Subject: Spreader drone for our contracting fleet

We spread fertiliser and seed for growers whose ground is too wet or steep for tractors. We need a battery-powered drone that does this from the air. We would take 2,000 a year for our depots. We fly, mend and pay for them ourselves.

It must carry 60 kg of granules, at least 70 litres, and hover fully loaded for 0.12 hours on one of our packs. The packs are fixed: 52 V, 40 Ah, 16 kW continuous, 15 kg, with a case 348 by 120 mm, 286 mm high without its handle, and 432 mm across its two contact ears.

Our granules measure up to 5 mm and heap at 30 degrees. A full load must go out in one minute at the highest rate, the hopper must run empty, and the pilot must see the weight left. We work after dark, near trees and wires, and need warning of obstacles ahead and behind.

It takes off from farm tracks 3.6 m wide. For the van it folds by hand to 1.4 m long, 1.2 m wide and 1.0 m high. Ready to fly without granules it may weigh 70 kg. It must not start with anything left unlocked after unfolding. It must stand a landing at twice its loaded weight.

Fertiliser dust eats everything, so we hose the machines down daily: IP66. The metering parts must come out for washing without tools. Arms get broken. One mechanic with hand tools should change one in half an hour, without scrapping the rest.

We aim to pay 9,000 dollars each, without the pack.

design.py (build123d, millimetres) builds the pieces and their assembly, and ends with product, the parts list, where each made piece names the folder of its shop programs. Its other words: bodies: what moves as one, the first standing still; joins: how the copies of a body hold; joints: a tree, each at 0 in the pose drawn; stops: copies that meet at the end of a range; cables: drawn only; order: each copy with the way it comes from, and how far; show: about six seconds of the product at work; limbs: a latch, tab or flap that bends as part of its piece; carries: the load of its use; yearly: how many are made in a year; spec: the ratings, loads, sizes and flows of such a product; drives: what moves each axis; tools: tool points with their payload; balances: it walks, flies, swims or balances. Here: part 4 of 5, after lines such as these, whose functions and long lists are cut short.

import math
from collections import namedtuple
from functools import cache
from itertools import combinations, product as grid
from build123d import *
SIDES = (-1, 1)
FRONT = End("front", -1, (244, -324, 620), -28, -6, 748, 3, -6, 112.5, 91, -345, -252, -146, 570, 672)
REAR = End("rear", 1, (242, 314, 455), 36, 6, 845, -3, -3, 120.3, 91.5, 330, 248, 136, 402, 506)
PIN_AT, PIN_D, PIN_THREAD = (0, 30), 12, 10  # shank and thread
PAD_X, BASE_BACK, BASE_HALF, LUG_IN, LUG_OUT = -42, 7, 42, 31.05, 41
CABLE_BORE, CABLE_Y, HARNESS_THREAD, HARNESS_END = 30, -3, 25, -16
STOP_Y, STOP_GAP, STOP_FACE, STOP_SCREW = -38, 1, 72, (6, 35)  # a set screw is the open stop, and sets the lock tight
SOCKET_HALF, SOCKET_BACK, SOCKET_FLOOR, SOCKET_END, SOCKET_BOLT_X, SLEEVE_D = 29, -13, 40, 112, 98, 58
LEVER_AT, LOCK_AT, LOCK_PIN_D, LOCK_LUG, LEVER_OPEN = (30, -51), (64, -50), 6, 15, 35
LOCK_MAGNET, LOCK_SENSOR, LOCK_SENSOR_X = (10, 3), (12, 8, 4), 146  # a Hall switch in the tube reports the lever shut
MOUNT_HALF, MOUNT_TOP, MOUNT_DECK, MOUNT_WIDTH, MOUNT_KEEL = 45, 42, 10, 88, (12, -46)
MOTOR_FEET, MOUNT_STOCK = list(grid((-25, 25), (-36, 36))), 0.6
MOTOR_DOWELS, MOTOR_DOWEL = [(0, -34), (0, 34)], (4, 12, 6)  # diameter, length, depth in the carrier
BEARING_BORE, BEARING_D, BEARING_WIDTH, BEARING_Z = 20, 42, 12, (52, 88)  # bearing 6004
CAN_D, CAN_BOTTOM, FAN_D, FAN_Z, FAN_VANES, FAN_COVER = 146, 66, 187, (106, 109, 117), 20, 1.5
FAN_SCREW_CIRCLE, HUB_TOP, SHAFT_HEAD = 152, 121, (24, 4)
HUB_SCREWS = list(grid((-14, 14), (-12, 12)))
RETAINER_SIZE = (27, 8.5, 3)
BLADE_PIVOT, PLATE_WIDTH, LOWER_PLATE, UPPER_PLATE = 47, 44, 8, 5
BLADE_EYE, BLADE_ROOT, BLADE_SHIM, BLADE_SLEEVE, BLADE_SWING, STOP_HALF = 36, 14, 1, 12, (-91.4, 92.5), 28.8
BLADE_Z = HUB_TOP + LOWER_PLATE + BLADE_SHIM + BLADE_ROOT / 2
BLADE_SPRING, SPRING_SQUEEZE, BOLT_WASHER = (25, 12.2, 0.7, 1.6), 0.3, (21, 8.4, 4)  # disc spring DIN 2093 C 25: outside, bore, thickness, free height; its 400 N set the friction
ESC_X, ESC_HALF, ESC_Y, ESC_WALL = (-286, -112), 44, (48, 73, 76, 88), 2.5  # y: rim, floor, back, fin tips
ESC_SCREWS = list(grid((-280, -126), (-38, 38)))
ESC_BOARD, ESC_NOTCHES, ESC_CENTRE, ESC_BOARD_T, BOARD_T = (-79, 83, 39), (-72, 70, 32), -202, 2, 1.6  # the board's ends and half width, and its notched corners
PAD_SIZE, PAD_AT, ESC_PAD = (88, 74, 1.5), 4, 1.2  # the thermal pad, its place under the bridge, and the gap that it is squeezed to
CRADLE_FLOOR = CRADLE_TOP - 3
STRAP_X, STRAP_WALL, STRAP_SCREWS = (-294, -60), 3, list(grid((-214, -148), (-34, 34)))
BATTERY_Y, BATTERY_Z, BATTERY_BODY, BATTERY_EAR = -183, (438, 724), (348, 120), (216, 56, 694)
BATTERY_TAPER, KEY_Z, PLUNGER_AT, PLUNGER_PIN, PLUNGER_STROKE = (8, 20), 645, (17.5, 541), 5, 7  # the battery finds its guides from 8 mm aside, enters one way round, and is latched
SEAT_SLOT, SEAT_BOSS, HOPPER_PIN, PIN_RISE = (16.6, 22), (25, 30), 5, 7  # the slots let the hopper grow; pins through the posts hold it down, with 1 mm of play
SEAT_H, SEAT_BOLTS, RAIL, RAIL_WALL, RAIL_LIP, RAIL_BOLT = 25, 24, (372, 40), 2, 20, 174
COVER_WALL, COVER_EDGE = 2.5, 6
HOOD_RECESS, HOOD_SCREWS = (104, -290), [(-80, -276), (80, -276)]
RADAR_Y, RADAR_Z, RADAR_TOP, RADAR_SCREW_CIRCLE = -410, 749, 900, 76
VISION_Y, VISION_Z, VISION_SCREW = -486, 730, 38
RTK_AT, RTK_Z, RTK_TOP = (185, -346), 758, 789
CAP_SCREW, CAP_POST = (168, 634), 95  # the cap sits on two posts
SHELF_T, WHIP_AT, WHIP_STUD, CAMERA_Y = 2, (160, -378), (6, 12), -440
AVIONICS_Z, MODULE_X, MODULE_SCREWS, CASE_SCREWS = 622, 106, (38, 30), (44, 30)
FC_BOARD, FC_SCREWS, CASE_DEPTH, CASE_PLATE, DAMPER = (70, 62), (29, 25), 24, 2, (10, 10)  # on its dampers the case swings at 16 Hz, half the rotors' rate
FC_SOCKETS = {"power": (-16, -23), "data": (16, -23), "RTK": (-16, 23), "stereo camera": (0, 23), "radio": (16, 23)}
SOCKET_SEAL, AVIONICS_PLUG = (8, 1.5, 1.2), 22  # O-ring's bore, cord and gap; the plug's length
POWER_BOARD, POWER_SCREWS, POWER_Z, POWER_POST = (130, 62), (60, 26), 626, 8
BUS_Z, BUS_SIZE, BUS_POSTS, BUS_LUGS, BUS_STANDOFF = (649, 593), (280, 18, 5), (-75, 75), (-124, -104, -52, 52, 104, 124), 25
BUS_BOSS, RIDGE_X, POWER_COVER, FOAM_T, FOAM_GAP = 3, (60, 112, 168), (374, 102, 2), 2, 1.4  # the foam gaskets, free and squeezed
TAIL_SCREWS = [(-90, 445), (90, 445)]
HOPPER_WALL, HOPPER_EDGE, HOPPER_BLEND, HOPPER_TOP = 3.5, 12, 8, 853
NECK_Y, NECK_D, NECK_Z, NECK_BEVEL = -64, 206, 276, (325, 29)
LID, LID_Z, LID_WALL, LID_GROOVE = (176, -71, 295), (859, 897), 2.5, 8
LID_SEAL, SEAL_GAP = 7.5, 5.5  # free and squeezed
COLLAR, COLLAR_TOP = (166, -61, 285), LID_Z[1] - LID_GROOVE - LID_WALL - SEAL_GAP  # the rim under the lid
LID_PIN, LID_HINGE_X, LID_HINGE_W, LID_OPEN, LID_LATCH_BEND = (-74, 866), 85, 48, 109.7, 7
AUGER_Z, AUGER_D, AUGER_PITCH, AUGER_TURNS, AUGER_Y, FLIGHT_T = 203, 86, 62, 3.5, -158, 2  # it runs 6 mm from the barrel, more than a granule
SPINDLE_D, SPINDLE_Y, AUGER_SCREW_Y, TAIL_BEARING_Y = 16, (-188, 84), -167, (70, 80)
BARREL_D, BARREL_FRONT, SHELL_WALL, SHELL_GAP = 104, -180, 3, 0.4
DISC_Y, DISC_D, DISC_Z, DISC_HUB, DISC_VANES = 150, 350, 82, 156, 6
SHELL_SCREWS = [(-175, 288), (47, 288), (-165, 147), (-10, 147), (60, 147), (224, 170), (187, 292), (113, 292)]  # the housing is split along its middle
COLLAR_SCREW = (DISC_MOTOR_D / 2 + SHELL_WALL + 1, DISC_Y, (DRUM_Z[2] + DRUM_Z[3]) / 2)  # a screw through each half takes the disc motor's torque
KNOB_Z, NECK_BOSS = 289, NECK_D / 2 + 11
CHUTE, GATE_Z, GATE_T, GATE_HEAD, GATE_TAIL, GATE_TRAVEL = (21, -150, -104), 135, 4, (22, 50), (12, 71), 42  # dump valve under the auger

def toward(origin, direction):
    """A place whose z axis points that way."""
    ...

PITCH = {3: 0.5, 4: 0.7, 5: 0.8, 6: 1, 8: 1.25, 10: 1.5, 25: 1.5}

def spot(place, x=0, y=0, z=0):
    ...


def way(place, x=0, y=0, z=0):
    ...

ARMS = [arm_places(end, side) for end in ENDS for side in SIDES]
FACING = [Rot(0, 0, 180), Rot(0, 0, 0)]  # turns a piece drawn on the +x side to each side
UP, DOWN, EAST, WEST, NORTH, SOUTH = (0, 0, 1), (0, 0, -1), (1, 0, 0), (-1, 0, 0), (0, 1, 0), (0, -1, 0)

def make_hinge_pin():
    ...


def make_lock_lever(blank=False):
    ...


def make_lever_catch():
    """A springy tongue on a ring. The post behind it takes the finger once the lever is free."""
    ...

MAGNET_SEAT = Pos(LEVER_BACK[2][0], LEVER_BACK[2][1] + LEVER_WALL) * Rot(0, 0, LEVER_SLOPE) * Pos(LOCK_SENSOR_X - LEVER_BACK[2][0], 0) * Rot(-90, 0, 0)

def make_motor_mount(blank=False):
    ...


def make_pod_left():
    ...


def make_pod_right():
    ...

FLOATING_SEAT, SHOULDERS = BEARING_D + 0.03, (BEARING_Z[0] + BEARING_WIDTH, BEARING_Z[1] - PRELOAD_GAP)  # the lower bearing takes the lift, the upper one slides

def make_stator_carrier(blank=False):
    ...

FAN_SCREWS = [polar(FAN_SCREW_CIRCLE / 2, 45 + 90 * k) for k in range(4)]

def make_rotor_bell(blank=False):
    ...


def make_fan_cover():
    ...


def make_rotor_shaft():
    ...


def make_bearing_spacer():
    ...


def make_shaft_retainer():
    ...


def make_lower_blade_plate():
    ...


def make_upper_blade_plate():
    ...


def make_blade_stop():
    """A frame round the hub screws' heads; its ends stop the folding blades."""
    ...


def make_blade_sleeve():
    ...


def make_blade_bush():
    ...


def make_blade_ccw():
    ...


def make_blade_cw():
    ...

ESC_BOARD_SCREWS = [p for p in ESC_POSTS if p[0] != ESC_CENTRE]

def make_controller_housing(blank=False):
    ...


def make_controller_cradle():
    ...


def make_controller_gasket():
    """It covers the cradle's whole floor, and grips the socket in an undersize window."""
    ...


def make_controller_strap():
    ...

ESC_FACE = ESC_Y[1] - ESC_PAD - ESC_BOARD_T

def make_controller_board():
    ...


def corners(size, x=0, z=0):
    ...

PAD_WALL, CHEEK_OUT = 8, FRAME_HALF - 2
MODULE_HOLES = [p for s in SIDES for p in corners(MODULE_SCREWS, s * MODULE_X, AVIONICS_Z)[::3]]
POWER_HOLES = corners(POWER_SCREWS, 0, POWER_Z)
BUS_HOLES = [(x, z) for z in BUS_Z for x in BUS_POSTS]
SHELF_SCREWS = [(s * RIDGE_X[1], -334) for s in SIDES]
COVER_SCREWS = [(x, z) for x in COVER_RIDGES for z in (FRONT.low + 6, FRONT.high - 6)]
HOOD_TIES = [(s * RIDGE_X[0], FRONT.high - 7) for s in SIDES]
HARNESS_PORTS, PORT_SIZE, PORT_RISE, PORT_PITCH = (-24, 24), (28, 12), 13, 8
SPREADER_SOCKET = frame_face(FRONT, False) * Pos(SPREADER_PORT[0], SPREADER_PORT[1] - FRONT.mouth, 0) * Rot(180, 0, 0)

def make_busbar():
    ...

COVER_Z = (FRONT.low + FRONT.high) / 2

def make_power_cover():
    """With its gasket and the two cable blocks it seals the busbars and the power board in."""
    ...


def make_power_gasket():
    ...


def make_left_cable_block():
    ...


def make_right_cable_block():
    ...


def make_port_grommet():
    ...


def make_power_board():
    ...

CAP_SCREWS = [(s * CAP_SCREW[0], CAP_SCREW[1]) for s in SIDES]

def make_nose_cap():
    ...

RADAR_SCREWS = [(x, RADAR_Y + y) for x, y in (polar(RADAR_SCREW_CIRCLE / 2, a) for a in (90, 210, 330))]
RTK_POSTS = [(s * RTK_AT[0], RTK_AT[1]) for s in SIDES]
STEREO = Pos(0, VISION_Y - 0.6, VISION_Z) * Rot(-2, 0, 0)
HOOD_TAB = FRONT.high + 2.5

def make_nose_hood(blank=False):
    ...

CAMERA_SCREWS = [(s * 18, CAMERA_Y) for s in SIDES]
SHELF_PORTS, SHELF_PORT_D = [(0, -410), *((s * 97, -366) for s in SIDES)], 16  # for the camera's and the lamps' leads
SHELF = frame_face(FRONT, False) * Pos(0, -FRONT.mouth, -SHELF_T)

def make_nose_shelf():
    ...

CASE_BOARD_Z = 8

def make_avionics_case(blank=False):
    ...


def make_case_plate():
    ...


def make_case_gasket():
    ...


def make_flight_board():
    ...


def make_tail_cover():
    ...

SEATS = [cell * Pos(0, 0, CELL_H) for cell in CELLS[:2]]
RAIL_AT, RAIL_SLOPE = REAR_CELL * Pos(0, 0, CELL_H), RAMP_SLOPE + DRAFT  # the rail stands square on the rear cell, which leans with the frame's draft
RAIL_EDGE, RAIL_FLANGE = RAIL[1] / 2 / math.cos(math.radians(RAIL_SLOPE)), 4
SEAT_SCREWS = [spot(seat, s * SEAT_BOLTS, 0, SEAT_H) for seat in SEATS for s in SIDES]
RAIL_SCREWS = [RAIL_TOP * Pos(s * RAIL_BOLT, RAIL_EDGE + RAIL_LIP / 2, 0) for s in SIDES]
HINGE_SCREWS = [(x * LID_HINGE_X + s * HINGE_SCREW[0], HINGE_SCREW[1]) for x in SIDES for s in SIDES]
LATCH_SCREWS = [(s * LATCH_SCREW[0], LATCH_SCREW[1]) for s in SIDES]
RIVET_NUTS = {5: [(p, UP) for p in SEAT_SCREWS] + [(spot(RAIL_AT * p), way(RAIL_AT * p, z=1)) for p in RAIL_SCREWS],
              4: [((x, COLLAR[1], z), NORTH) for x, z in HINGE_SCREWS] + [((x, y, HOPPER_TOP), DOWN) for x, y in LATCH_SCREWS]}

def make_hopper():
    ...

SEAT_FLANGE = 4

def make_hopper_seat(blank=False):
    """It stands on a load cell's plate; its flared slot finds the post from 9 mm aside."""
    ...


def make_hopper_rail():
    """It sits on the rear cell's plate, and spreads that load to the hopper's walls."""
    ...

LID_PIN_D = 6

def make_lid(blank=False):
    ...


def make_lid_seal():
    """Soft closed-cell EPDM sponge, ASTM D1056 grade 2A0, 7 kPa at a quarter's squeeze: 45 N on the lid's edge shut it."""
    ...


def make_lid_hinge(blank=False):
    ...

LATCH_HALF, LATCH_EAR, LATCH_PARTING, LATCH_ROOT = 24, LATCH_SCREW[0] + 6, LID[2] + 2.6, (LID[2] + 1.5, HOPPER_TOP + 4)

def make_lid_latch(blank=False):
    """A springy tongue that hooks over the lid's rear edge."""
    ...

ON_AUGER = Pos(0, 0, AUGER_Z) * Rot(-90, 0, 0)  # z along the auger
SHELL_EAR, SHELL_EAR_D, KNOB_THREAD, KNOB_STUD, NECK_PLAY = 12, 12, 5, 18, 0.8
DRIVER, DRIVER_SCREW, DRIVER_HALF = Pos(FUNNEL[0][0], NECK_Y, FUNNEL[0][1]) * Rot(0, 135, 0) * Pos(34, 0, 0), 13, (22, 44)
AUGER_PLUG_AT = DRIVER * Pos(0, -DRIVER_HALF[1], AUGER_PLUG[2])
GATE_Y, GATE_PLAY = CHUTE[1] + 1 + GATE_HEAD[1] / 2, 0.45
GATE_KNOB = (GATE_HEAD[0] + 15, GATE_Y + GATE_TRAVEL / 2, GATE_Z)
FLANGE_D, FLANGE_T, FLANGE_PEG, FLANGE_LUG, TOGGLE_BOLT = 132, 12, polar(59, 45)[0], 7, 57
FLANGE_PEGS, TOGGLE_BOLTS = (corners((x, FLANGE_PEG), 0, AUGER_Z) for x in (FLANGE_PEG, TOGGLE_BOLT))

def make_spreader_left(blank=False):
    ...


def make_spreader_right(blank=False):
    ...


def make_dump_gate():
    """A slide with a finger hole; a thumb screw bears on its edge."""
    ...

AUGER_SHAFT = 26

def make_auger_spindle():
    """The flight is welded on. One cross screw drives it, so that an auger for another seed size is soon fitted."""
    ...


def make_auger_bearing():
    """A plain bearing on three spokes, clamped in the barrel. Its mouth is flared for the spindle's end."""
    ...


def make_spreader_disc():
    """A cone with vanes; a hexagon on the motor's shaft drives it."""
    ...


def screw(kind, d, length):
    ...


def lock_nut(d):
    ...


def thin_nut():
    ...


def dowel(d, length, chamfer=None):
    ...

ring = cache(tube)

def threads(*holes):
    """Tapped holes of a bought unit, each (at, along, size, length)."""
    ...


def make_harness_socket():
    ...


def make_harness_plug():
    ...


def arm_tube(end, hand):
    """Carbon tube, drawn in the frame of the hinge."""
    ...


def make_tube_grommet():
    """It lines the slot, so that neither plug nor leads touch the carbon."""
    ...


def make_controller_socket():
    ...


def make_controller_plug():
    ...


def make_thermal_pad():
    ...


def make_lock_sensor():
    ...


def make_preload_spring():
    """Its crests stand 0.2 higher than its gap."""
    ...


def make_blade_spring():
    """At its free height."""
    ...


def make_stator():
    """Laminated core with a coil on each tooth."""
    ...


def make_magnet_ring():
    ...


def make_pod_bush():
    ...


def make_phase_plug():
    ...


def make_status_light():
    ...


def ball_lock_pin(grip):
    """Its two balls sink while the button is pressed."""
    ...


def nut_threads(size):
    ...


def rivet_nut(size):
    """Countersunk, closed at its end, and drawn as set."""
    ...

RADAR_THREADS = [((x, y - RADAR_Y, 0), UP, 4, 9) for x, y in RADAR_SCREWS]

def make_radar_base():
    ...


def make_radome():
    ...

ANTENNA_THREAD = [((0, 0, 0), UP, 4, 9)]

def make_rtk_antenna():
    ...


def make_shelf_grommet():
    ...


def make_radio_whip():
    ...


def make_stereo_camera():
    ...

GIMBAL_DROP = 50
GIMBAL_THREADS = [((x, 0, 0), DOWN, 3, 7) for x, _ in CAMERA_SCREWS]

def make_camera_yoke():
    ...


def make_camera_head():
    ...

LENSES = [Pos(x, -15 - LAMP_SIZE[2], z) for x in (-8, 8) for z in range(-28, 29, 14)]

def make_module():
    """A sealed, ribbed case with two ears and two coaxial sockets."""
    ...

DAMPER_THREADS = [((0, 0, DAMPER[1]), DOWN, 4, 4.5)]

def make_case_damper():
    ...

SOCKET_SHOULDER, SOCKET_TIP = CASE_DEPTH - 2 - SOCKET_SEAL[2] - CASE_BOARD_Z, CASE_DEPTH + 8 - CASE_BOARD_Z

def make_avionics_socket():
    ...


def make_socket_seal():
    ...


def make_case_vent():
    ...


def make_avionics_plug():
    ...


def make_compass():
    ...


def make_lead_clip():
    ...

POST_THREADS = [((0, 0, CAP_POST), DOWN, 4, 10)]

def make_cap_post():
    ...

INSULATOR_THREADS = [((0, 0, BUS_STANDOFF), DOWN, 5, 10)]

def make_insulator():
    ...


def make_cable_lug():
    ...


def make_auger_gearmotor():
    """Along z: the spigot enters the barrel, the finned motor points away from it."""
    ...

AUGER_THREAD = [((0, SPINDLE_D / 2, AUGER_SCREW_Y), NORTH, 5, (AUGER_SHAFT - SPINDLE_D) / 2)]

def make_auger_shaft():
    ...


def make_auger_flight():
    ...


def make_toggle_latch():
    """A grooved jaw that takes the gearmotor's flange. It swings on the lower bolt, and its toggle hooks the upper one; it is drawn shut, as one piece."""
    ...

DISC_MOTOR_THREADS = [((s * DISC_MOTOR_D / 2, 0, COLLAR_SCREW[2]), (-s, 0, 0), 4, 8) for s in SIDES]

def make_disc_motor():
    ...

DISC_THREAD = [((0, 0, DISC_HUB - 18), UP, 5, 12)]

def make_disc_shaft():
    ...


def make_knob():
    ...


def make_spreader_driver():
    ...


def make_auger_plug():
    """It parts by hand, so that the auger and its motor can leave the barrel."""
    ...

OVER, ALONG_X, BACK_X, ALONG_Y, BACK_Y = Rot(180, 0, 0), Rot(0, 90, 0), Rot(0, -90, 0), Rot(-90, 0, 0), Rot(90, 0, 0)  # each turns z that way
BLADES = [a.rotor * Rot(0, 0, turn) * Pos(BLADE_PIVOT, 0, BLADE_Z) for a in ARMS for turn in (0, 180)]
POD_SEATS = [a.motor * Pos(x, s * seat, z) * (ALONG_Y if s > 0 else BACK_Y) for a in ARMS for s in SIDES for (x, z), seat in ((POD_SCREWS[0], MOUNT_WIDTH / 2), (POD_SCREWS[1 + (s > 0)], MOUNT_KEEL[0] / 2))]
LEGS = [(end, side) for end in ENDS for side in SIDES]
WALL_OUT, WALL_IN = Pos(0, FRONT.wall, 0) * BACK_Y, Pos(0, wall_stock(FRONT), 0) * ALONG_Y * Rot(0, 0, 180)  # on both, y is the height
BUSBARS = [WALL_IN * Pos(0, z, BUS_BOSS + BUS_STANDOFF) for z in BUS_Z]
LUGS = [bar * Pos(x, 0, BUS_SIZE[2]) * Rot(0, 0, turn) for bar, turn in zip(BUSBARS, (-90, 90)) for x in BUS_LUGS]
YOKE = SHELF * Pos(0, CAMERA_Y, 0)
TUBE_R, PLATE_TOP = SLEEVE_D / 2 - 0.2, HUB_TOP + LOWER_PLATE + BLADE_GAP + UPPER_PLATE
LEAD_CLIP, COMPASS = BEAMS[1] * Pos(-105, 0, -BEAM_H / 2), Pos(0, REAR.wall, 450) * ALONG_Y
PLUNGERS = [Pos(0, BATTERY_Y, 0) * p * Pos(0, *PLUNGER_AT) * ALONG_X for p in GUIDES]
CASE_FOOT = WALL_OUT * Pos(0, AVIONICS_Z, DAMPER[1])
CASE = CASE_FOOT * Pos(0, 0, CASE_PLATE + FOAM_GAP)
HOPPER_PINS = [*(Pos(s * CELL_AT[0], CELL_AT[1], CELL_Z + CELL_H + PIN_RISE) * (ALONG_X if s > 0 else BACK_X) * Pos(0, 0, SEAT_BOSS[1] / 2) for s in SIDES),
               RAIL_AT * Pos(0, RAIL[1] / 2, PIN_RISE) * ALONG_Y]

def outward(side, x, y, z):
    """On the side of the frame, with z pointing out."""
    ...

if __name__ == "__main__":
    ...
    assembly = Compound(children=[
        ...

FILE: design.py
        *[a.folding * Pos(STOP_FACE, STOP_Y, 0) * ALONG_X * thin_nut() for a in ARMS],  # Stop nut
        *[a.hinge * Pos(0, a.hand * PIN_AT[1], LUG_OUT) * make_hinge_pin() for a in ARMS],  # Hinge pin
        *[a.hinge * Pos(0, a.hand * PIN_AT[1], -LUG_OUT) * OVER * lock_nut(PIN_THREAD) for a in ARMS],  # Hinge nut
        *[a.folding * make_lock_lever() for a in ARMS],  # Lock lever
        *[a.folding * Pos(*LEVER_AT, -20) * dowel(LOCK_PIN_D, 40) for a in ARMS],  # Lever pin
        *[a.folding * Pos(*LOCK_AT, -20) * dowel(LOCK_PIN_D, 40) for a in ARMS],  # Lock pin
        *[a.folding * make_lever_catch() for a in ARMS],  # Lever catch
        *[a.folding * MAGNET_SEAT * dowel(*LOCK_MAGNET, 0.15) for a in ARMS],  # Lock magnet
        *[a.folding * make_lock_sensor() for a in ARMS],  # Lock sensor
        ARMS[0].folding * arm_tube(FRONT, ARMS[0].hand),  # Front right tube-1
        ARMS[1].folding * arm_tube(FRONT, ARMS[1].hand),  # Front left tube-1
        *[a.folding * arm_tube(REAR, 1) for a in ARMS[2:]],  # Rear tube
        *[p * Pos(0, 0, TUBE_R) * screw("cap", 5, 65) for a in ARMS for p in (a.hinge * Pos(SOCKET_BOLT_X, 0, 0), a.sided * BACK_Y)],  # Tube bolt
        *[p * OVER * Pos(0, 0, TUBE_R) * lock_nut(5) for a in ARMS for p in (a.hinge * Pos(SOCKET_BOLT_X, 0, 0), a.sided * BACK_Y)],  # Tube nut
        *[a.motor * make_motor_mount() for a in ARMS],  # Motor mount
        *[a.motor * make_pod_left() for a in ARMS],  # Pod left
        *[a.motor * make_pod_right() for a in ARMS],  # Pod right
        *[p * make_pod_bush() for p in POD_SEATS],  # Pod bush
        *[p * Pos(0, 0, 7) * screw("button", 4, 16) for p in POD_SEATS],  # Pod screw

        *[a.motor * make_stator_carrier() for a in ARMS],  # Stator carrier
        *[a.motor * Pos(x, y, MOUNT_TOP - MOUNT_DECK) * OVER * screw("cap", 6, 20) for a in ARMS for x, y in MOTOR_FEET],  # Motor screw
        *[a.motor * make_stator() for a in ARMS],  # Stator
        *[a.motor * Pos(x, y, MOUNT_TOP + MOTOR_DOWEL[2]) * OVER * dowel(*MOTOR_DOWEL[:2]) for a in ARMS for x, y in MOTOR_DOWELS],  # Motor dowel
        *[a.motor * Pos(0, 0, SHOULDERS[1]) * make_preload_spring() for a in ARMS],  # Preload spring
        *[a.motor * Pos(0, 0, z) * ring(BEARING_D, 27.2, BEARING_WIDTH) for a in ARMS for z in BEARING_Z],  # Bearing outer ring
        *[a.rotor * Pos(0, 0, z) * ring(27, BEARING_BORE, BEARING_WIDTH) for a in ARMS for z in BEARING_Z],  # Bearing inner ring
        *[a.rotor * Pos(0, 0, BEARING_Z[0] + BEARING_WIDTH) * make_bearing_spacer() for a in ARMS],  # Bearing spacer
        *[a.rotor * make_rotor_shaft() for a in ARMS],  # Rotor shaft

        *[a.rotor * Pos(0, 0, BEARING_Z[0] - RETAINER_SIZE[2]) * make_shaft_retainer() for a in ARMS],  # Shaft retainer
        *[a.rotor * Pos(0, 0, BEARING_Z[0] - RETAINER_SIZE[2]) * OVER * screw("button", 8, 16) for a in ARMS],  # Retainer screw
        *[a.rotor * make_rotor_bell() for a in ARMS],  # Rotor bell
        *[a.rotor * make_magnet_ring() for a in ARMS],  # Magnet ring
        *[a.rotor * Pos(0, 0, FAN_Z[2]) * make_fan_cover() for a in ARMS],  # Fan cover
        *[a.rotor * Pos(x, y, FAN_Z[2] + FAN_COVER) * screw("button", 3, 8) for a in ARMS for x, y in FAN_SCREWS],  # Fan screw
        *[a.rotor * Pos(0, 0, HUB_TOP) * make_lower_blade_plate() for a in ARMS],  # Lower blade plate
        *[a.rotor * Pos(x, y, HUB_TOP + LOWER_PLATE) * screw("cap", 6, 20) for a in ARMS for x, y in HUB_SCREWS],  # Hub screw
        *[a.rotor * Pos(0, 0, HUB_TOP + LOWER_PLATE) * make_blade_stop() for a in ARMS],  # Blade stop
        *[a.rotor * Pos(0, 0, PLATE_TOP - UPPER_PLATE) * make_upper_blade_plate() for a in ARMS],  # Upper blade plate
        *[p * Pos(0, 0, -BLADE_ROOT / 2 - BLADE_SHIM) * make_blade_sleeve() for p in BLADES],  # Blade sleeve
        *[p * Pos(0, 0, z) * ring(34, BLADE_SLEEVE + 0.2, BLADE_SHIM) for p in BLADES for z in (-BLADE_ROOT / 2 - BLADE_SHIM, BLADE_ROOT / 2)],  # Blade washer
        *[p * Pos(0, 0, BLADE_ROOT / 2 + BLADE_SHIM - SPRING_SQUEEZE) * make_blade_spring() for p in BLADES],  # Blade spring
        *[p * Pos(0, 0, PLATE_TOP - BLADE_Z) * ring(*BOLT_WASHER) for p in BLADES],  # Bolt washer
        *[p * Pos(0, 0, PLATE_TOP - BLADE_Z + BOLT_WASHER[2]) * screw("button", 8, 35) for p in BLADES],  # Blade bolt
        *[p * make_blade_bush() for p in BLADES],  # Blade bush
        *[p * make_blade_ccw() for k, p in enumerate(BLADES) if ARMS[k // 2].spin > 0],  # Blade CCW
        *[p * make_blade_cw() for k, p in enumerate(BLADES) if ARMS[k // 2].spin < 0],  # Blade CW

        *[a.sided * make_controller_housing() for a in ARMS],  # Controller housing
        *[a.sided * Pos(ESC_CENTRE + PAD_AT, ESC_Y[1], 0) * BACK_Y * make_thermal_pad() for a in ARMS],  # Thermal pad
        *[a.sided * Pos(ESC_CENTRE, ESC_Y[1] - ESC_PAD, 0) * BACK_Y * make_controller_board() for a in ARMS],  # Controller board
        *[a.sided * Pos(x, ESC_FACE, z) * BACK_Y * screw("button", 3, 8) for a in ARMS for x, z in ESC_BOARD_SCREWS],  # Controller board screw
        *[a.sided * make_controller_socket() for a in ARMS],  # Controller socket
        *[a.sided * make_controller_plug() for a in ARMS],  # Controller plug
        *[a.sided * make_tube_grommet() for a in ARMS],  # Tube grommet
        *[a.sided * make_phase_plug() for a in ARMS],  # Phase plug
        *[a.sided * make_status_light() for a in ARMS],  # Status light
        *[a.sided * Pos(0, ESC_Y[0], 0) * BACK_Y * make_controller_gasket() for a in ARMS],  # Controller gasket
        *[a.sided * make_controller_cradle() for a in ARMS],  # Controller cradle
        *[a.sided * Pos(x, CRADLE_FLOOR, z) * BACK_Y * screw("button", 4, 12) for a in ARMS for x, z in ESC_SCREWS],  # Housing screw
        *[a.sided * make_controller_strap() for a in ARMS],  # Controller strap
        *[a.sided * Pos(x, -STRAP_WALL, z) * BACK_Y * screw("tapping", 4.2, 16) for a in ARMS for x, z in STRAP_SCREWS],  # Strap screw

        WALL_IN * Pos(0, POWER_Z, POWER_POST) * make_power_board(),  # Power board-1
        *[WALL_IN * Pos(x, z, POWER_POST + BOARD_T) * screw("button", 3, 8) for x, z in POWER_HOLES],  # Power board screw
        *[WALL_IN * Pos(x, z, BUS_BOSS) * make_insulator() for x, z in BUS_HOLES],  # Insulator
        *[p * make_busbar() for p in BUSBARS],  # Busbar
        *[p * Pos(x, 0, BUS_SIZE[2]) * screw("button", 5, 12) for p in BUSBARS for x in BUS_POSTS],  # Busbar screw
        *[p * make_cable_lug() for p in LUGS],  # Cable lug
        *[p * Pos(0, 0, 2) * screw("button", 5, 8) for p in LUGS],  # Lug screw
        Location() * make_right_cable_block(),  # Right cable block-1
        Location() * make_left_cable_block(),  # Left cable block-1
        *[Pos(x, FRONT.wall, FRONT.low + PORT_RISE) * ALONG_Y * make_port_grommet() for x in HARNESS_PORTS],  # Port grommet
        SPREADER_SOCKET * make_harness_socket(),  # Spreader socket-1
        SPREADER_SOCKET * make_harness_plug(),  # Spreader plug-1
        LEAD_CLIP * make_lead_clip(),  # Lead clip-1
        Pos(0, FRONT.mouth + FOAM_GAP - FOAM_T, COVER_Z) * ALONG_Y * make_power_gasket(),  # Power gasket-1
        Pos(0, FRONT.mouth + FOAM_GAP, COVER_Z) * ALONG_Y * make_power_cover(),  # Power cover-1
        *[Pos(x, FRONT.mouth + FOAM_GAP + POWER_COVER[2], z) * ALONG_Y * screw("button", 4, 12) for x, z in COVER_SCREWS],  # Cover screw
        *[CASE_FOOT * Pos(x, y, -DAMPER[1]) * make_case_damper() for x, y in corners(CASE_SCREWS)],  # Case damper
        CASE_FOOT * make_case_plate(),  # Case plate-1
        CASE_FOOT * Pos(0, 0, CASE_PLATE) * make_case_gasket(),  # Case gasket-1
        CASE * make_avionics_case(),  # Avionics case-1
        CASE * Pos(0, 0, CASE_DEPTH) * make_case_vent(),  # Case vent-1
        CASE * Pos(0, 0, CASE_BOARD_Z - BOARD_T) * make_flight_board(),  # Flight board-1
        *[CASE * Pos(x, y, CASE_BOARD_Z - BOARD_T) * OVER * screw("button", 3, 8) for x, y in corners(FC_SCREWS)],  # Flight board screw
        *[CASE * Pos(x, y, CASE_BOARD_Z) * make_avionics_socket() for x, y in FC_SOCKETS.values()],  # Avionics socket
        *[CASE * Pos(x, y, CASE_DEPTH - 2 - SOCKET_SEAL[2] / 2) * make_socket_seal() for x, y in FC_SOCKETS.values()],  # Socket seal
        *[CASE * Pos(x, y, CASE_DEPTH + 1) * make_avionics_plug() for x, y in FC_SOCKETS.values()],  # Avionics plug
        *[CASE * Pos(x, y, 3) * screw("button", 4, 10) for x, y in corners(CASE_SCREWS)],  # Case screw
        WALL_OUT * Pos(-MODULE_X, AVIONICS_Z, 0) * make_module(),  # RTK receiver-1
        WALL_OUT * Pos(MODULE_X, AVIONICS_Z, 0) * make_module(),  # Radio module-1
        *[WALL_OUT * Pos(x, z, 4) * screw("button", 4, 8) for x, z in MODULE_HOLES],  # Avionics screw
        SHELF * make_nose_shelf(),  # Nose shelf-1
        *[SHELF * Pos(x, y, 0) * make_shelf_grommet() for x, y in SHELF_PORTS],  # Shelf grommet
        *[SHELF * Pos(x, y, 0) * OVER * screw("button", 4, 8) for x, y in SHELF_SCREWS],  # Shelf screw
        *[SHELF * Pos(s * WHIP_AT[0], WHIP_AT[1], 0) * OVER * make_radio_whip() for s in SIDES],  # Radio whip
        *[SHELF * Pos(s * WHIP_AT[0], WHIP_AT[1], SHELF_T) * lock_nut(WHIP_STUD[0]) for s in SIDES],  # Whip nut
        YOKE * make_camera_yoke(),  # Camera yoke-1
        YOKE * Pos(0, 0, -GIMBAL_DROP) * make_camera_head(),  # Camera head-1
        *[SHELF * Pos(x, y, SHELF_T) * screw("button", 3, 8) for x, y in CAMERA_SCREWS],  # Camera screw
        Location() * make_nose_hood(),  # Nose hood-1
        *[Pos(x, y, HOOD_TAB) * screw("button", 4, 8) for x, y in HOOD_SCREWS],  # Hood screw
        *[Pos(x, FRONT.wall - COVER_WALL, z) * BACK_Y * screw("button", 4, 12) for x, z in HOOD_TIES],  # Tie screw
        Pos(0, RADAR_Y, RADAR_Z) * make_radar_base(),  # Radar base-1
        Pos(0, RADAR_Y, RADAR_Z) * make_radome(),  # Radome-1
        *[Pos(x, y, RTK_Z) * make_rtk_antenna() for x, y in RTK_POSTS],  # RTK antenna
        *[Pos(x, y, z - COVER_WALL) * OVER * screw("button", 4, 10) for places, z in ((RADAR_SCREWS, RADAR_Z), (RTK_POSTS, RTK_Z)) for x, y in places],  # Sensor screw
        STEREO * make_stereo_camera(),  # Stereo camera-1
        *[STEREO * Pos(s * VISION_SCREW, -6, 0) * BACK_Y * screw("button", 3, 16) for s in SIDES],  # Stereo screw
        *[STEREO * Pos(s * VISION_SCREW, COVER_WALL, 0) * ALONG_Y * lock_nut(3) for s in SIDES],  # Stereo nut
        *[WALL_OUT * Pos(x, z, 0) * make_cap_post() for x, z in CAP_SCREWS],  # Cap post
        Location() * make_nose_cap(),  # Nose cap-1
        *[WALL_OUT * Pos(x, z, CAP_POST + COVER_WALL) * screw("button", 4, 10) for x, z in CAP_SCREWS],  # Cap screw
        Location() * make_tail_cover(),  # Tail cover-1
        COMPASS * make_compass(),  # Compass-1
        *[Pos(x, REAR.wall + 3, z) * ALONG_Y * screw("cap", 4, 8) for x, z in TAIL_SCREWS],  # Tail screw

        Location() * make_hopper(),  # Hopper-1
        *[p * make_hopper_seat() for p in SEATS],  # Hopper seat
        *[Pos(p) * Pos(0, 0, -SEAT_FLANGE) * OVER * screw("cap", 5, 16) for p in SEAT_SCREWS],  # Seat bolt
        RAIL_AT * make_hopper_rail(),  # Hopper rail-1
        *[RAIL_AT * p * Pos(0, 0, -RAIL_FLANGE) * OVER * screw("cap", 5, 16) for p in RAIL_SCREWS],  # Rail bolt
        *[toward(*p) * rivet_nut(5) for p in RIVET_NUTS[5]],  # Seat nut
        *[p * ball_lock_pin(SEAT_BOSS[1]) for p in HOPPER_PINS[:2]],  # Seat pin
        HOPPER_PINS[2] * ball_lock_pin(RAIL[1]),  # Rail pin-1
        Location() * make_lid(),  # Lid-1
        Pos(0, 0, COLLAR_TOP + SEAL_GAP - LID_SEAL) * make_lid_seal(),  # Lid seal-1
        *[Pos(s * LID_HINGE_X, 0, 0) * make_lid_hinge() for s in SIDES],  # Lid hinge
        *[Pos(s * LID_HINGE_X - 30, *LID_PIN) * ALONG_X * dowel(LID_PIN_D, 60) for s in SIDES],  # Lid pin
        *[Pos(x, COLLAR[1] - 3, z) * BACK_Y * screw("button", 4, 12) for x, z in HINGE_SCREWS],  # Lid hinge screw
        *[toward(*p) * rivet_nut(4) for p in RIVET_NUTS[4]],  # Lid nut
        Location() * make_lid_latch(),  # Lid latch-1
        *[Pos(x, y, HOPPER_TOP + 3) * screw("button", 4, 12) for x, y in LATCH_SCREWS],  # Latch screw
        Location() * make_spreader_left(),  # Spreader left-1
        Location() * make_spreader_right(),  # Spreader right-1
        *[outward(1, 4, y, z) * screw("tapping", 3.5, 16) for y, z in SHELL_SCREWS],  # Spreader screw
        outward(1, NECK_BOSS, NECK_Y, KNOB_Z) * make_knob(),  # Spreader knob-1
        Pos(-GATE_PLAY, GATE_Y, GATE_Z - GATE_T / 2) * make_dump_gate(),  # Dump gate-1
        outward(1, GATE_HEAD[0] - GATE_PLAY + KNOB_STUD, *GATE_KNOB[1:]) * make_knob(),  # Spreader knob-2
        outward(-1, NECK_BOSS, NECK_Y, KNOB_Z) * make_knob(),  # Spreader knob-3
        DRIVER * make_spreader_driver(),  # Spreader driver-1
        AUGER_PLUG_AT * make_auger_plug(),  # Auger plug-1
        *[DRIVER * Pos(s * DRIVER_SCREW, 0, 6) * screw("button", 4, 16) for s in SIDES],  # Driver screw
        *[DRIVER * Pos(s * DRIVER_SCREW, 0, -SHELL_WALL) * OVER * lock_nut(4) for s in SIDES],  # Driver nut
        ON_AUGER * Pos(0, 0, BARREL_FRONT) * make_auger_gearmotor(),  # Auger gearmotor-1
        ON_AUGER * make_auger_shaft(),  # Auger shaft-1
        ON_AUGER * make_auger_flight(),  # Auger flight-1
        ON_AUGER * make_auger_spindle(),  # Auger spindle-1
        ON_AUGER * make_auger_bearing(),  # Auger bearing-1
        Pos(0, AUGER_SCREW_Y, AUGER_Z + AUGER_SHAFT / 2) * screw("cap", 5, 25),  # Auger screw-1
        *[Pos(0, BARREL_FRONT - FLANGE_T / 2, AUGER_Z) * p * make_toggle_latch() for p in FACING],  # Toggle latch
        *[Pos(x, BARREL_FRONT - FLANGE_T, z) * BACK_Y * screw("cap", 4, 25) for x, z in TOGGLE_BOLTS],  # Toggle bolt
        *[Pos(x, BARREL_FRONT + FLANGE_LUG, z) * ALONG_Y * lock_nut(4) for x, z in TOGGLE_BOLTS],  # Toggle nut
        Pos(0, DISC_Y, 0) * make_disc_motor(),  # Disc motor-1
        *[outward(s, *COLLAR_SCREW) * screw("button", 4, 10) for s in SIDES],  # Collar screw
        Pos(0, DISC_Y, 0) * make_disc_shaft(),  # Disc shaft-1
        Pos(0, DISC_Y, DISC_Z) * make_spreader_disc(),  # Spreader disc-1
        Pos(0, DISC_Y, DISC_HUB - 22) * OVER * screw("cap", 5, 12),  # Disc screw-1
    ])


# ---- The product

def made(name, material, finish, **more):
    return {name: {"folder": name.lower().replace(" ", "_"), "material": material, "finish": finish, **more}}


def bought(name, what, finish=None, grams=None, **more):
    return {name: {"bought": what, **({"finish": finish} if finish else {}), **({"grams": grams} if grams else {}), **more}}


def standard(what, *names):
    return {name: {"bought": what} for name in names}


def stud(d, length):
    return [{"male": True, "d": d, "pitch": PITCH[d], "from": [0, 0, 0], "to": [0, 0, -length]}]


def copies(piece, count=1, group=0):
    """The names of a run of copies: the group-th run of count."""
    return [f"{piece}-{group * count + k + 1}" for k in range(count)]


def put(names, direction=None, travel=40, **more):
    return {"put": names if isinstance(names, list) else [names], **({"from": list(direction), "travel": travel} if direction else {}), **more}


def group(name, *steps):
    return {"group": name, "steps": list(steps)}


BLACK, CARBON, GRAPHITE, NOSE_GREY, MOTOR_GREY = "#202124 plastic", "#26282b plastic", "#2b2d30 paint", "#7c868e plastic", "#9aa3ab paint"
CAST, TOUGH_CAST, TUBING, SHEET, PLATE = "aluminium A380", "aluminium A356", "aluminium 6061-T6", "aluminium 5052-H32", "aluminium 7075-T6"
NYLON, ACETAL, STAINLESS, WELDABLE, PIN_STEEL, BRONZE = "PA6-GF30", "acetal (POM)", "stainless steel 303", "stainless steel 304", "alloy steel 42CrMo4", "phosphor bronze"
LEG_SOCKETS = [f"{end.name.title()} {'left' if s > 0 else 'right'} leg socket" for end, s in LEGS]
TUBES = ["Front right tube-1", "Front left tube-1", "Rear tube-1", "Rear tube-2"]
BAY_SEALS = ["Right cable block-1", "Left cable block-1", *copies("Port grommet", 2)]
MOTOR = "frameless outrunner motor 130 x 22, 36 slots, 42 poles, 52 V, 55 rpm/V, 9 kW peak"
GEARMOTOR = "sealed brushless motor 52 V 250 W with 20:1 gear head, Hall sensors and hollow shaft"
DISC_DRIVE = "sealed brushless motor 52 V 750 W with 4:1 gear head, 1000 rpm, 12 mm hexagon output"
GIMBAL = "gimbal motor with 12 MP camera and Ethernet video output, 12 V 5 W"
WORK_LAMP = "LED work lamp 12 V 10 W"
HARNESS = "sealed keyed connector, 2 x 100 A (200 A peak) and 4 signal pins, socket M25 x 1.5 with latching plug"
SPREADER_PLUG = "sealed keyed connector, 2 x 40 A and 2 signal pins, socket M25 x 1.5 with latching plug"
PLUNGER = "stainless index plunger M10, pin 5, stroke 7, with spring and rest position"
FRONT_RADAR = "phased-array radar 12 V 12 W with radome"

PIECES = {}

for entry in [
    *(made(n, CAST, GRAPHITE) for n in ("Front frame", "Rear frame", "Lock lever", "Stator carrier", "Crossbar tee", *LEG_SOCKETS)),
    *(made(n, TOUGH_CAST, GRAPHITE) for n in ("Hinge base", "Arm socket")),
    *(made(n, TUBING, GRAPHITE) for n in ("Side beam", "Leg loop", "Front crossbar", "Rear crossbar", "Battery guide", "Lamp clamp", "Radar clamp", "Motor mount", "Hopper rail")),
    *(made(n, NYLON, BLACK) for n in ("Upper arm clip", "Lower arm clip", "Controller cradle", "Controller strap", "Hopper seat", "Lid hinge", "Spreader left", "Spreader right", "Spreader disc")),
    *(made(n, "ASA", NOSE_GREY) for n in ("Nose cap", "Nose hood", "Tail cover")),
    *(made(n, "foam", "#2a2b2d plastic") for n in ("Pod left", "Pod right")),  # the foam is moulded EPP beads
    *(made(n, "carbon fibre", CARBON) for n in ("Blade CCW", "Blade CW")),
    *(made(n, PLATE, MOTOR_GREY) for n in ("Lower blade plate", "Upper blade plate")), made("Blade bush", BRONZE, "bronze"),
    *(made(n, "FR4", "green") for n in ("Controller board", "Power board", "Flight board")),
    *(made(n, STAINLESS, "stainless steel") for n in ("Rotor shaft", "Blade sleeve", "Shaft retainer")),
    *(made(n, TUBING, "aluminium") for n in ("Crush sleeve", "Bearing spacer")),
    made("Hinge pin", PIN_STEEL, "nickel"), made("Auger spindle", WELDABLE, "stainless steel"), made("Auger bearing", ACETAL, BLACK), made("Rotor bell", CAST, MOTOR_GREY), made("Fan cover", SHEET, MOTOR_GREY), made("Blade stop", NYLON, "#9aa3ab plastic"),
    made("Controller housing", CAST, "#565c62 paint"), made("Avionics case", CAST, GRAPHITE), made("Lever catch", "PA6", BLACK), made("Lid latch", ACETAL, BLACK), made("Dump gate", ACETAL, BLACK),
    *(made(n, "rubber EPDM", "black rubber") for n in ("Foot", "Clip pad", "Controller gasket", "Left cable block", "Right cable block", "Port grommet")),
    *(made(n, "foam", "black rubber") for n in ("Lid seal", "Power gasket", "Case gasket")), made("Busbar", "copper", "copper"),
    *(made(n, SHEET, GRAPHITE) for n in ("Cell bracket", "Nose shelf", "Power cover", "Case plate")), made("Hopper", "HDPE", "#c4c5c6 plastic"), made("Lid", "ASA", "#4b4d52 plastic"),

    *(bought(n, f"carbon fibre tube 50 x 46, {end.length + MOUNT_HALF - SOCKET_FLOOR} long, drilled", CARBON, round(0.47 * end.length), material="carbon fibre")
      for n, end in (("Front right tube", FRONT), ("Front left tube", FRONT), ("Rear tube", REAR))),
    bought("Stator", MOTOR, "copper", 1050), bought("Magnet ring", MOTOR, "steel", 370),
    bought("Hinge bush", "flanged plain bush 12 x 14 x 17, bronze-backed PTFE, flange 20 x 1", "bronze", 7, material="phosphor bronze"),
    bought("Preload spring", "bearing preload wave spring 41.5 x 34.5 x 0.45, 3 free, 110 N at 2", "steel", 2, material="spring steel", flexible=True),
    bought("Blade spring", "disc spring DIN 2093 C 25, 25 x 12.2 x 0.7, 1.6 free", "stainless steel", 2, material="stainless spring steel 301", flexible=True),
    bought("Bolt washer", "heavy washer DIN 7349 8.4 x 21 x 4", "stainless steel", 9, material=WELDABLE), bought("Clip bush", "compression limiter 6.3 x 8 x 4.5", "zinc steel", 0.7, material="mild steel S235"),
    bought("Battery latch", PLUNGER, "stainless steel", 18, threads=stud(10, 10)), bought("Latch pin", PLUNGER, BLACK, 10),
    bought("Seat pin", "ball lock pin 5 x 30", "stainless steel", 16, material=STAINLESS), bought("Rail pin", "ball lock pin 5 x 40", "stainless steel", 18, material=STAINLESS),
    *(bought(n, f"countersunk closed-end rivet nut M{size}", "stainless steel", size - 2, material=WELDABLE, set=True, threads=threads(*nut_threads(size))) for n, size in (("Seat nut", 5), ("Lid nut", 4))),
    bought("Auger flight", "left-hand helicoid flighting 86 x 16, pitch 62, 2 thick, cut to 3.5 turns", "stainless steel", 310, material=WELDABLE),
    bought("Toggle latch", "toggle clamp with grooved jaw for a 132 x 12 flange", BLACK, 30),
    bought("Controller socket", "sealed keyed board socket, 2 x 100 A (200 A peak) and 6 signal pins", BLACK, 16), bought("Controller plug", "angled plug for the controller socket, moulded on the arm's harness", BLACK, 22),
    bought("Shelf grommet", "push-in rubber grommet for a 16 mm hole in a 2 mm sheet, bore 11", "black rubber", 0.9, material="rubber EPDM"),
    bought("Tube grommet", "oblong rubber grommet for a slot 36 x 21 in a 2 mm wall", "black rubber", 2, material="rubber EPDM"), bought("Lock sensor", "potted Hall switch 3.3 V, 2 mT", BLACK, 1),
    bought("Spreader socket", SPREADER_PLUG, BLACK, 25, threads=stud(HARNESS_THREAD, PAD_WALL)), bought("Spreader plug", SPREADER_PLUG, BLACK, 25), bought("Lead clip", "adhesive cable clip 8 mm", BLACK, 2, material="PA6"),
    bought("Case damper", "silicone gel bobbin M4 10 x 10, male and female, 0.5 N/mm", "grey rubber", 3, threads=threads(*DAMPER_THREADS) + stud(4, 4)), bought("Compass", "sealed CAN compass 12 V 0.3 W", BLACK, 12),
    bought("Avionics socket", "sealed keyed board socket M8 x 1, up to 8 pins, 4 A on 4 pins", "nickel", 4, threads=[{"male": True, "d": 8, "pitch": 1, "from": [0, 0, SOCKET_TIP - 8], "to": [0, 0, SOCKET_TIP]}]),
    bought("Case vent", "self-adhesive ePTFE vent membrane 10 x 0.3, IP67", "#e8e8e4 plastic", 0.1),
    bought("Avionics plug", "sealed plug M8 x 1, moulded on its lead", BLACK, 5, threads=[{"male": False, "d": 8, "pitch": 1, "from": [0, 0, 0], "to": [0, 0, 8]}]),
    *(bought(n, f"grooved pin ISO 8742 {size}, grooved in the middle third", "stainless steel", grams, material=STAINLESS)
      for n, size, grams in (("Lever pin", "6 x 40", 9), ("Lock pin", "6 x 40", 9), ("Lid pin", "6 x 60", 13))),
    bought("Harness socket", HARNESS, BLACK, 25, threads=stud(HARNESS_THREAD, PAD_WALL)), bought("Harness plug", HARNESS, BLACK, 25),
    bought("Pod bush", "flanged spacer 4.2 x 6 x 7, flange 10.5 x 1", BLACK, 0.3, material="PA6"),
    bought("Blade washer", "nylon friction washer 12 x 34 x 1", "#d8cfb8 plastic", 1, material="PA6"),
    bought("Thermal pad", "soft self-adhesive thermal pad 88 x 74 x 1.5, 6 W/m K", "grey rubber", 28, material="rubber"),
    bought("Phase plug", "sealed three-pole motor connector 150 A, 250 A peak", "#565c62 plastic", 45), bought("Status light", "LED status strip 12 V 0.3 W with data input", "#9fdcb4 plastic", 5),
    bought("Battery", "lithium battery 14S 52 V 40 Ah with management board, switch, fuse and thermistor", "#8b9094 plastic", 15000),
    bought("Battery socket", "sealed blade battery socket 60 V 200 A, 400 A peak", BLACK, 90),
    bought("Cable lug", "angled ring cable lug 25 mm2 M5", "tin", 6, material="copper"),  # each lug has the barrel for its own lead, 25, 10 or 1.5 mm2
    bought("Insulator", "busbar insulator M5 x 25", "#8a2a1e plastic", 11, threads=threads(*INSULATOR_THREADS) + stud(5, 7)),
    bought("Load cell", "sealed load cell 100 kg with load plate and cross-drilled post, 5 V", BLACK, 110),
    bought("Radar base", FRONT_RADAR, "#4a4e53 paint", 260, threads=threads(*RADAR_THREADS)), bought("Radome", FRONT_RADAR, "#8c98a3 plastic", 340),
    bought("Rear radar", "phased-array rear radar 12 V 6 W", "#596068 plastic", 620),
    bought("RTK antenna", "helical GNSS antenna 5 V", "#8c98a3 plastic", 30, threads=threads(*ANTENNA_THREAD)), bought("Radio whip", "2.4 GHz whip antenna with bulkhead socket", BLACK, 14, threads=stud(*WHIP_STUD)),
    bought("Stereo camera", "stereo vision camera with its own depth processor, 5 V 2 W", "#4a4e53 plastic", 90),
    bought("Camera yoke", GIMBAL, "#4a4e53 plastic", 80, threads=threads(*GIMBAL_THREADS)), bought("Camera head", GIMBAL, BLACK, 35),
    bought("Lamp", WORK_LAMP, BLACK, 120), bought("Lamp lens", WORK_LAMP, "#e6e2b8 plastic", 1), bought("RTK receiver", "sealed RTK receiver 12 V 2 W", GRAPHITE, 130), bought("Radio module", "sealed radio link with Ethernet video input, 12 V 6 W", GRAPHITE, 130),
    bought("Cap post", "hexagon spacer M4 x 95, male and female", "aluminium", 14, material=TUBING, threads=threads(*POST_THREADS) + stud(4, 6)),
    bought("Auger gearmotor", GEARMOTOR, GRAPHITE, 1150), bought("Auger shaft", GEARMOTOR, "stainless steel", 55, threads=threads(*AUGER_THREAD)),
    bought("Disc motor", DISC_DRIVE, GRAPHITE, 1250, threads=threads(*DISC_MOTOR_THREADS)), bought("Disc shaft", DISC_DRIVE, "stainless steel", 50, threads=threads(*DISC_THREAD)),
    bought("Auger plug", "sealed keyed plug with hand latch, 3 x 10 A (30 A peak) and 5 signal pins, moulded on the auger motor's lead", BLACK, 10),
    bought("Spreader driver", "two-channel brushless driver 52 V, 2 x 30 A peak, with CAN and a socket for the auger's plug, potted in a finned heat sink", GRAPHITE, 180, material=TUBING), bought("Spreader knob", "knurled thumb screw M5 x 18 with locking patch", BLACK, 12, threads=stud(KNOB_THREAD, KNOB_STUD)),

    # Every screw in a tapped hole has medium threadlocker, which also seals it; the bearings are sealed (2RS)
    standard("BEARING 6004", "Bearing outer ring", "Bearing inner ring"), standard("ISO2338 5x12", "Hinge dowel"), standard("ISO2338 4x12", "Motor dowel"), standard("MAGNET 10x3", "Lock magnet"), standard("ORING 8x1.5", "Socket seal"),
    standard("ISO4026 M6x35", "Stop screw"), standard("ISO4035 M6", "Stop nut"), standard("ISO7089 M6", "Clip washer", "Beam washer"),
    standard("ISO10511 M3", "Stereo nut"), standard("ISO10511 M4", "Tee nut", "Driver nut", "Toggle nut"), standard("ISO7040 M5", "Leg nut", "Clamp nut", "Tube nut"),
    standard("ISO7040 M6", "Frame nut", "Cheek nut", "Beam nut", "Whip nut"), standard("ISO7040 M10", "Hinge nut"),
    standard("ISO4762 M4x8", "Tail screw"), standard("ISO4762 M4x10", "Cell screw"), standard("ISO4762 M4x16", "Socket screw"), standard("ISO4762 M5x12", "Disc screw"), standard("ISO4762 M5x16", "Seat bolt", "Rail bolt"),
    standard("ISO4762 M5x25", "Clamp bolt", "Auger screw"), standard("ISO4762 M4x25", "Toggle bolt"), standard("ISO4762 M5x6", "Key screw"), standard("ISO4762 M6x50", "Upper clip bolt"), standard("ISO4762 M6x16", "Leg socket bolt"),
    standard("ISO4762 M6x20", "Motor screw", "Hub screw"), standard("ISO4762 M6x45", "Frame bolt", "Beam bolt"), standard("ISO7380 M6x45", "Cheek bolt"), standard("ISO4762 M8x20", "Hinge bolt"), standard("ISO7380 M8x35", "Blade bolt"),
    standard("ISO7380 M3x8", "Fan screw", "Controller board screw", "Power board screw", "Flight board screw", "Camera screw"),
    standard("ISO7380 M4x8", "Avionics screw", "Shelf screw", "Hood screw"), standard("ISO7380 M4x10", "Sensor screw", "Cap screw", "Case screw"), standard("ISO7380 M4x12", "Cover screw", "Housing screw", "Lid hinge screw", "Latch screw", "Tie screw"),
    standard("ISO7380 M4x16", "Pod screw", "Driver screw"), standard("ISO7380 M4x35", "Tee bolt"), standard("ISO7380 M5x8", "Lug screw"), standard("ISO7380 M5x12", "Busbar screw"), standard("ISO7380 M5x45", "Leg bolt"),
    standard("ISO4762 M5x65", "Tube bolt"), standard("ISO7380 M8x16", "Retainer screw"), bought("Collar screw", "ISO7380 M4x10", "stainless steel"),
    standard("TAPPING 4.2x16", "Strap screw"), standard("TAPPING 3.5x16", "Spreader screw"), standard("ISO7380 M3x16", "Stereo screw"),
]:
    PIECES.update(entry)

LATCHES = {"right battery latch": "Latch pin-1", "left battery latch": "Latch pin-2"}
RIVETS = copies("Seat nut", 6) + copies("Lid nut", 6)
BODIES = {"frame": ["Front frame-1"], "lid": ["Lid-1", "Lid seal-1"], "auger": ["Auger shaft-1", "Auger flight-1", "Auger spindle-1", "Auger screw-1"], "disc": ["Disc shaft-1", "Spreader disc-1", "Disc screw-1"], "camera": ["Camera head-1"],
          "gate": ["Dump gate-1"], "battery": ["Battery-1"], **{latch: [pin] for latch, pin in LATCHES.items()}}
JOINS = [["Lid seal-1", "Lid-1", "glue"], ["Auger flight-1", "Auger spindle-1", "weld"], ["Lead clip-1", "Side beam-2", "glue"], ["Compass-1", "Rear frame-1", "glue"], ["Case vent-1", "Avionics case-1", "glue"],
         *([c, "Front frame-1", "glue"] for c in BAY_SEALS), *([c, "Flight board-1", "solder"] for c in copies("Avionics socket", len(FC_SOCKETS))),
         *([c, "Hopper-1", "crimp"] for c in RIVETS), *([c, "Nose shelf-1", "snap"] for c in copies("Shelf grommet", 3)), *([c, "Auger gearmotor-1", "clamp"] for c in copies("Toggle latch", 2)),
         *([f"Clip pad-{3 * k + n + 1}", f"{clip} arm clip-{k + 1}", "glue"] for k in range(2) for n, clip in enumerate(("Upper", "Upper", "Lower"))),
         *([f"Lid pin-{k}", f"Lid hinge-{k}", "press"] for k in (1, 2)), *([f"Lamp clamp-{k}", f"Leg loop-{k}", "clamp"] for k in (1, 2)), *([f"Radar clamp-{k}", "Rear crossbar-1", "clamp"] for k in (1, 2)),
         *([f"Foot-{k + 1}", f"Leg loop-{k // 2 + 1}", "glue"] for k in range(4)), *([f"Crossbar tee-{k + 1}", f"Leg loop-{k % 2 + 1}", "glue"] for k in range(4)),
         *([lens, f"Lamp-{k + 1}", "glue"] for k in range(2) for lens in copies("Lamp lens", len(LENSES), k)),
         # The hopper stands on the three cells, and a pin through each cell's post holds it down
         *([f"Hopper seat-{k}", f"Load cell-{k}", "rests"] for k in (1, 2)), ["Hopper rail-1", "Load cell-3", "rests"],
         *([f"Seat pin-{k}", f"Hopper seat-{k}", "snap"] for k in (1, 2)), ["Rail pin-1", "Hopper rail-1", "snap"], ["Auger plug-1", "Spreader driver-1", "snap"],
         *([f"Spreader {half}-1", c, "clamp"] for half in ("left", "right") for c in ("Disc motor-1", "Auger bearing-1"))]
JOINTS = [
    {"name": "lid", "type": "hinge", "on": "frame", "moves": "lid", "at": [0, *LID_PIN], "axis": EAST, "range": [0, LID_OPEN], "after": {"lid latch": LID_LATCH_BEND}, "holds_by": ["Lid latch-1", "Lid-1"]},
    {"name": "auger", "type": "hinge", "on": "frame", "moves": "auger", "at": [0, AUGER_Y, AUGER_Z], "axis": NORTH},
    {"name": "disc", "type": "hinge", "on": "frame", "moves": "disc", "at": [0, DISC_Y, DISC_HUB], "axis": UP},
    {"name": "dump valve", "type": "slide", "on": "frame", "moves": "gate", "at": [0, GATE_Y, GATE_Z], "axis": NORTH, "range": [0, GATE_TRAVEL], "holds_by": ["Spreader knob-2", "Dump gate-1"]},
    {"name": "camera tilt", "type": "hinge", "on": "frame", "moves": "camera", "at": spot(YOKE, z=-GIMBAL_DROP), "axis": EAST, "range": [0, 90]},
    *({"name": latch, "type": "slide", "on": "frame", "moves": latch, "at": p.position, "axis": way(p, z=1), "range": [0, PLUNGER_STROKE], "holds_by": [body, pin]}
      for (latch, pin), body, p in zip(LATCHES.items(), copies("Battery latch", 2), PLUNGERS)),
    {"name": "battery", "type": "slide", "on": "frame", "moves": "battery", "at": [0, BATTERY_Y, BATTERY_EAR[2]], "axis": UP, "range": [0, BATTERY_EAR[2] - BATTERY_Z[0]], "comes_out": True,
     "after": dict.fromkeys(LATCHES, PLUNGER_STROKE), "holds_by": ["Latch pin-1", "Battery-1"]},
]
LIMBS = [{"name": "lid latch", "of": "Lid latch-1", "box": [[-LATCH_HALF - 1, LID[2] - 8, LATCH_ROOT[1]], [LATCH_HALF + 1, LID[2] + 6, LID_Z[1] + 9]], "at": [0, *LATCH_ROOT], "axis": WEST, "range": [0, LID_LATCH_BEND]}]
STOPS = [{"joint": "lid", "at": LID_OPEN, "between": ["Lid-1", "Hopper-1"]}, {"joint": "lid", "at": 0, "between": ["Lid seal-1", "Hopper-1"]},
         *({"joint": "dump valve", "at": at, "between": ["Dump gate-1", "Spreader right-1"]} for at in (0, GATE_TRAVEL)), {"joint": "battery", "at": 0, "between": ["Battery-1", "Battery guide-1"]},
         *({"joint": latch, "at": at, "between": [pin, body]} for (latch, pin), body in zip(LATCHES.items(), copies("Battery latch", 2)) for at in (0, PLUNGER_STROKE))]
DRIVES = [{"joint": "auger", "by": ["Auger gearmotor-1", "Auger shaft-1"], "rated": 6, "peak": 15, "speed": 2400},
          {"joint": "disc", "by": ["Disc motor-1", "Disc shaft-1"], "rated": 7, "peak": 12, "speed": 6000},
          {"joint": "camera tilt", "by": ["Camera yoke-1", "Camera head-1"], "rated": 0.05, "peak": 0.1, "speed": 90}]
ARM_STEPS, STOWED = [], {}
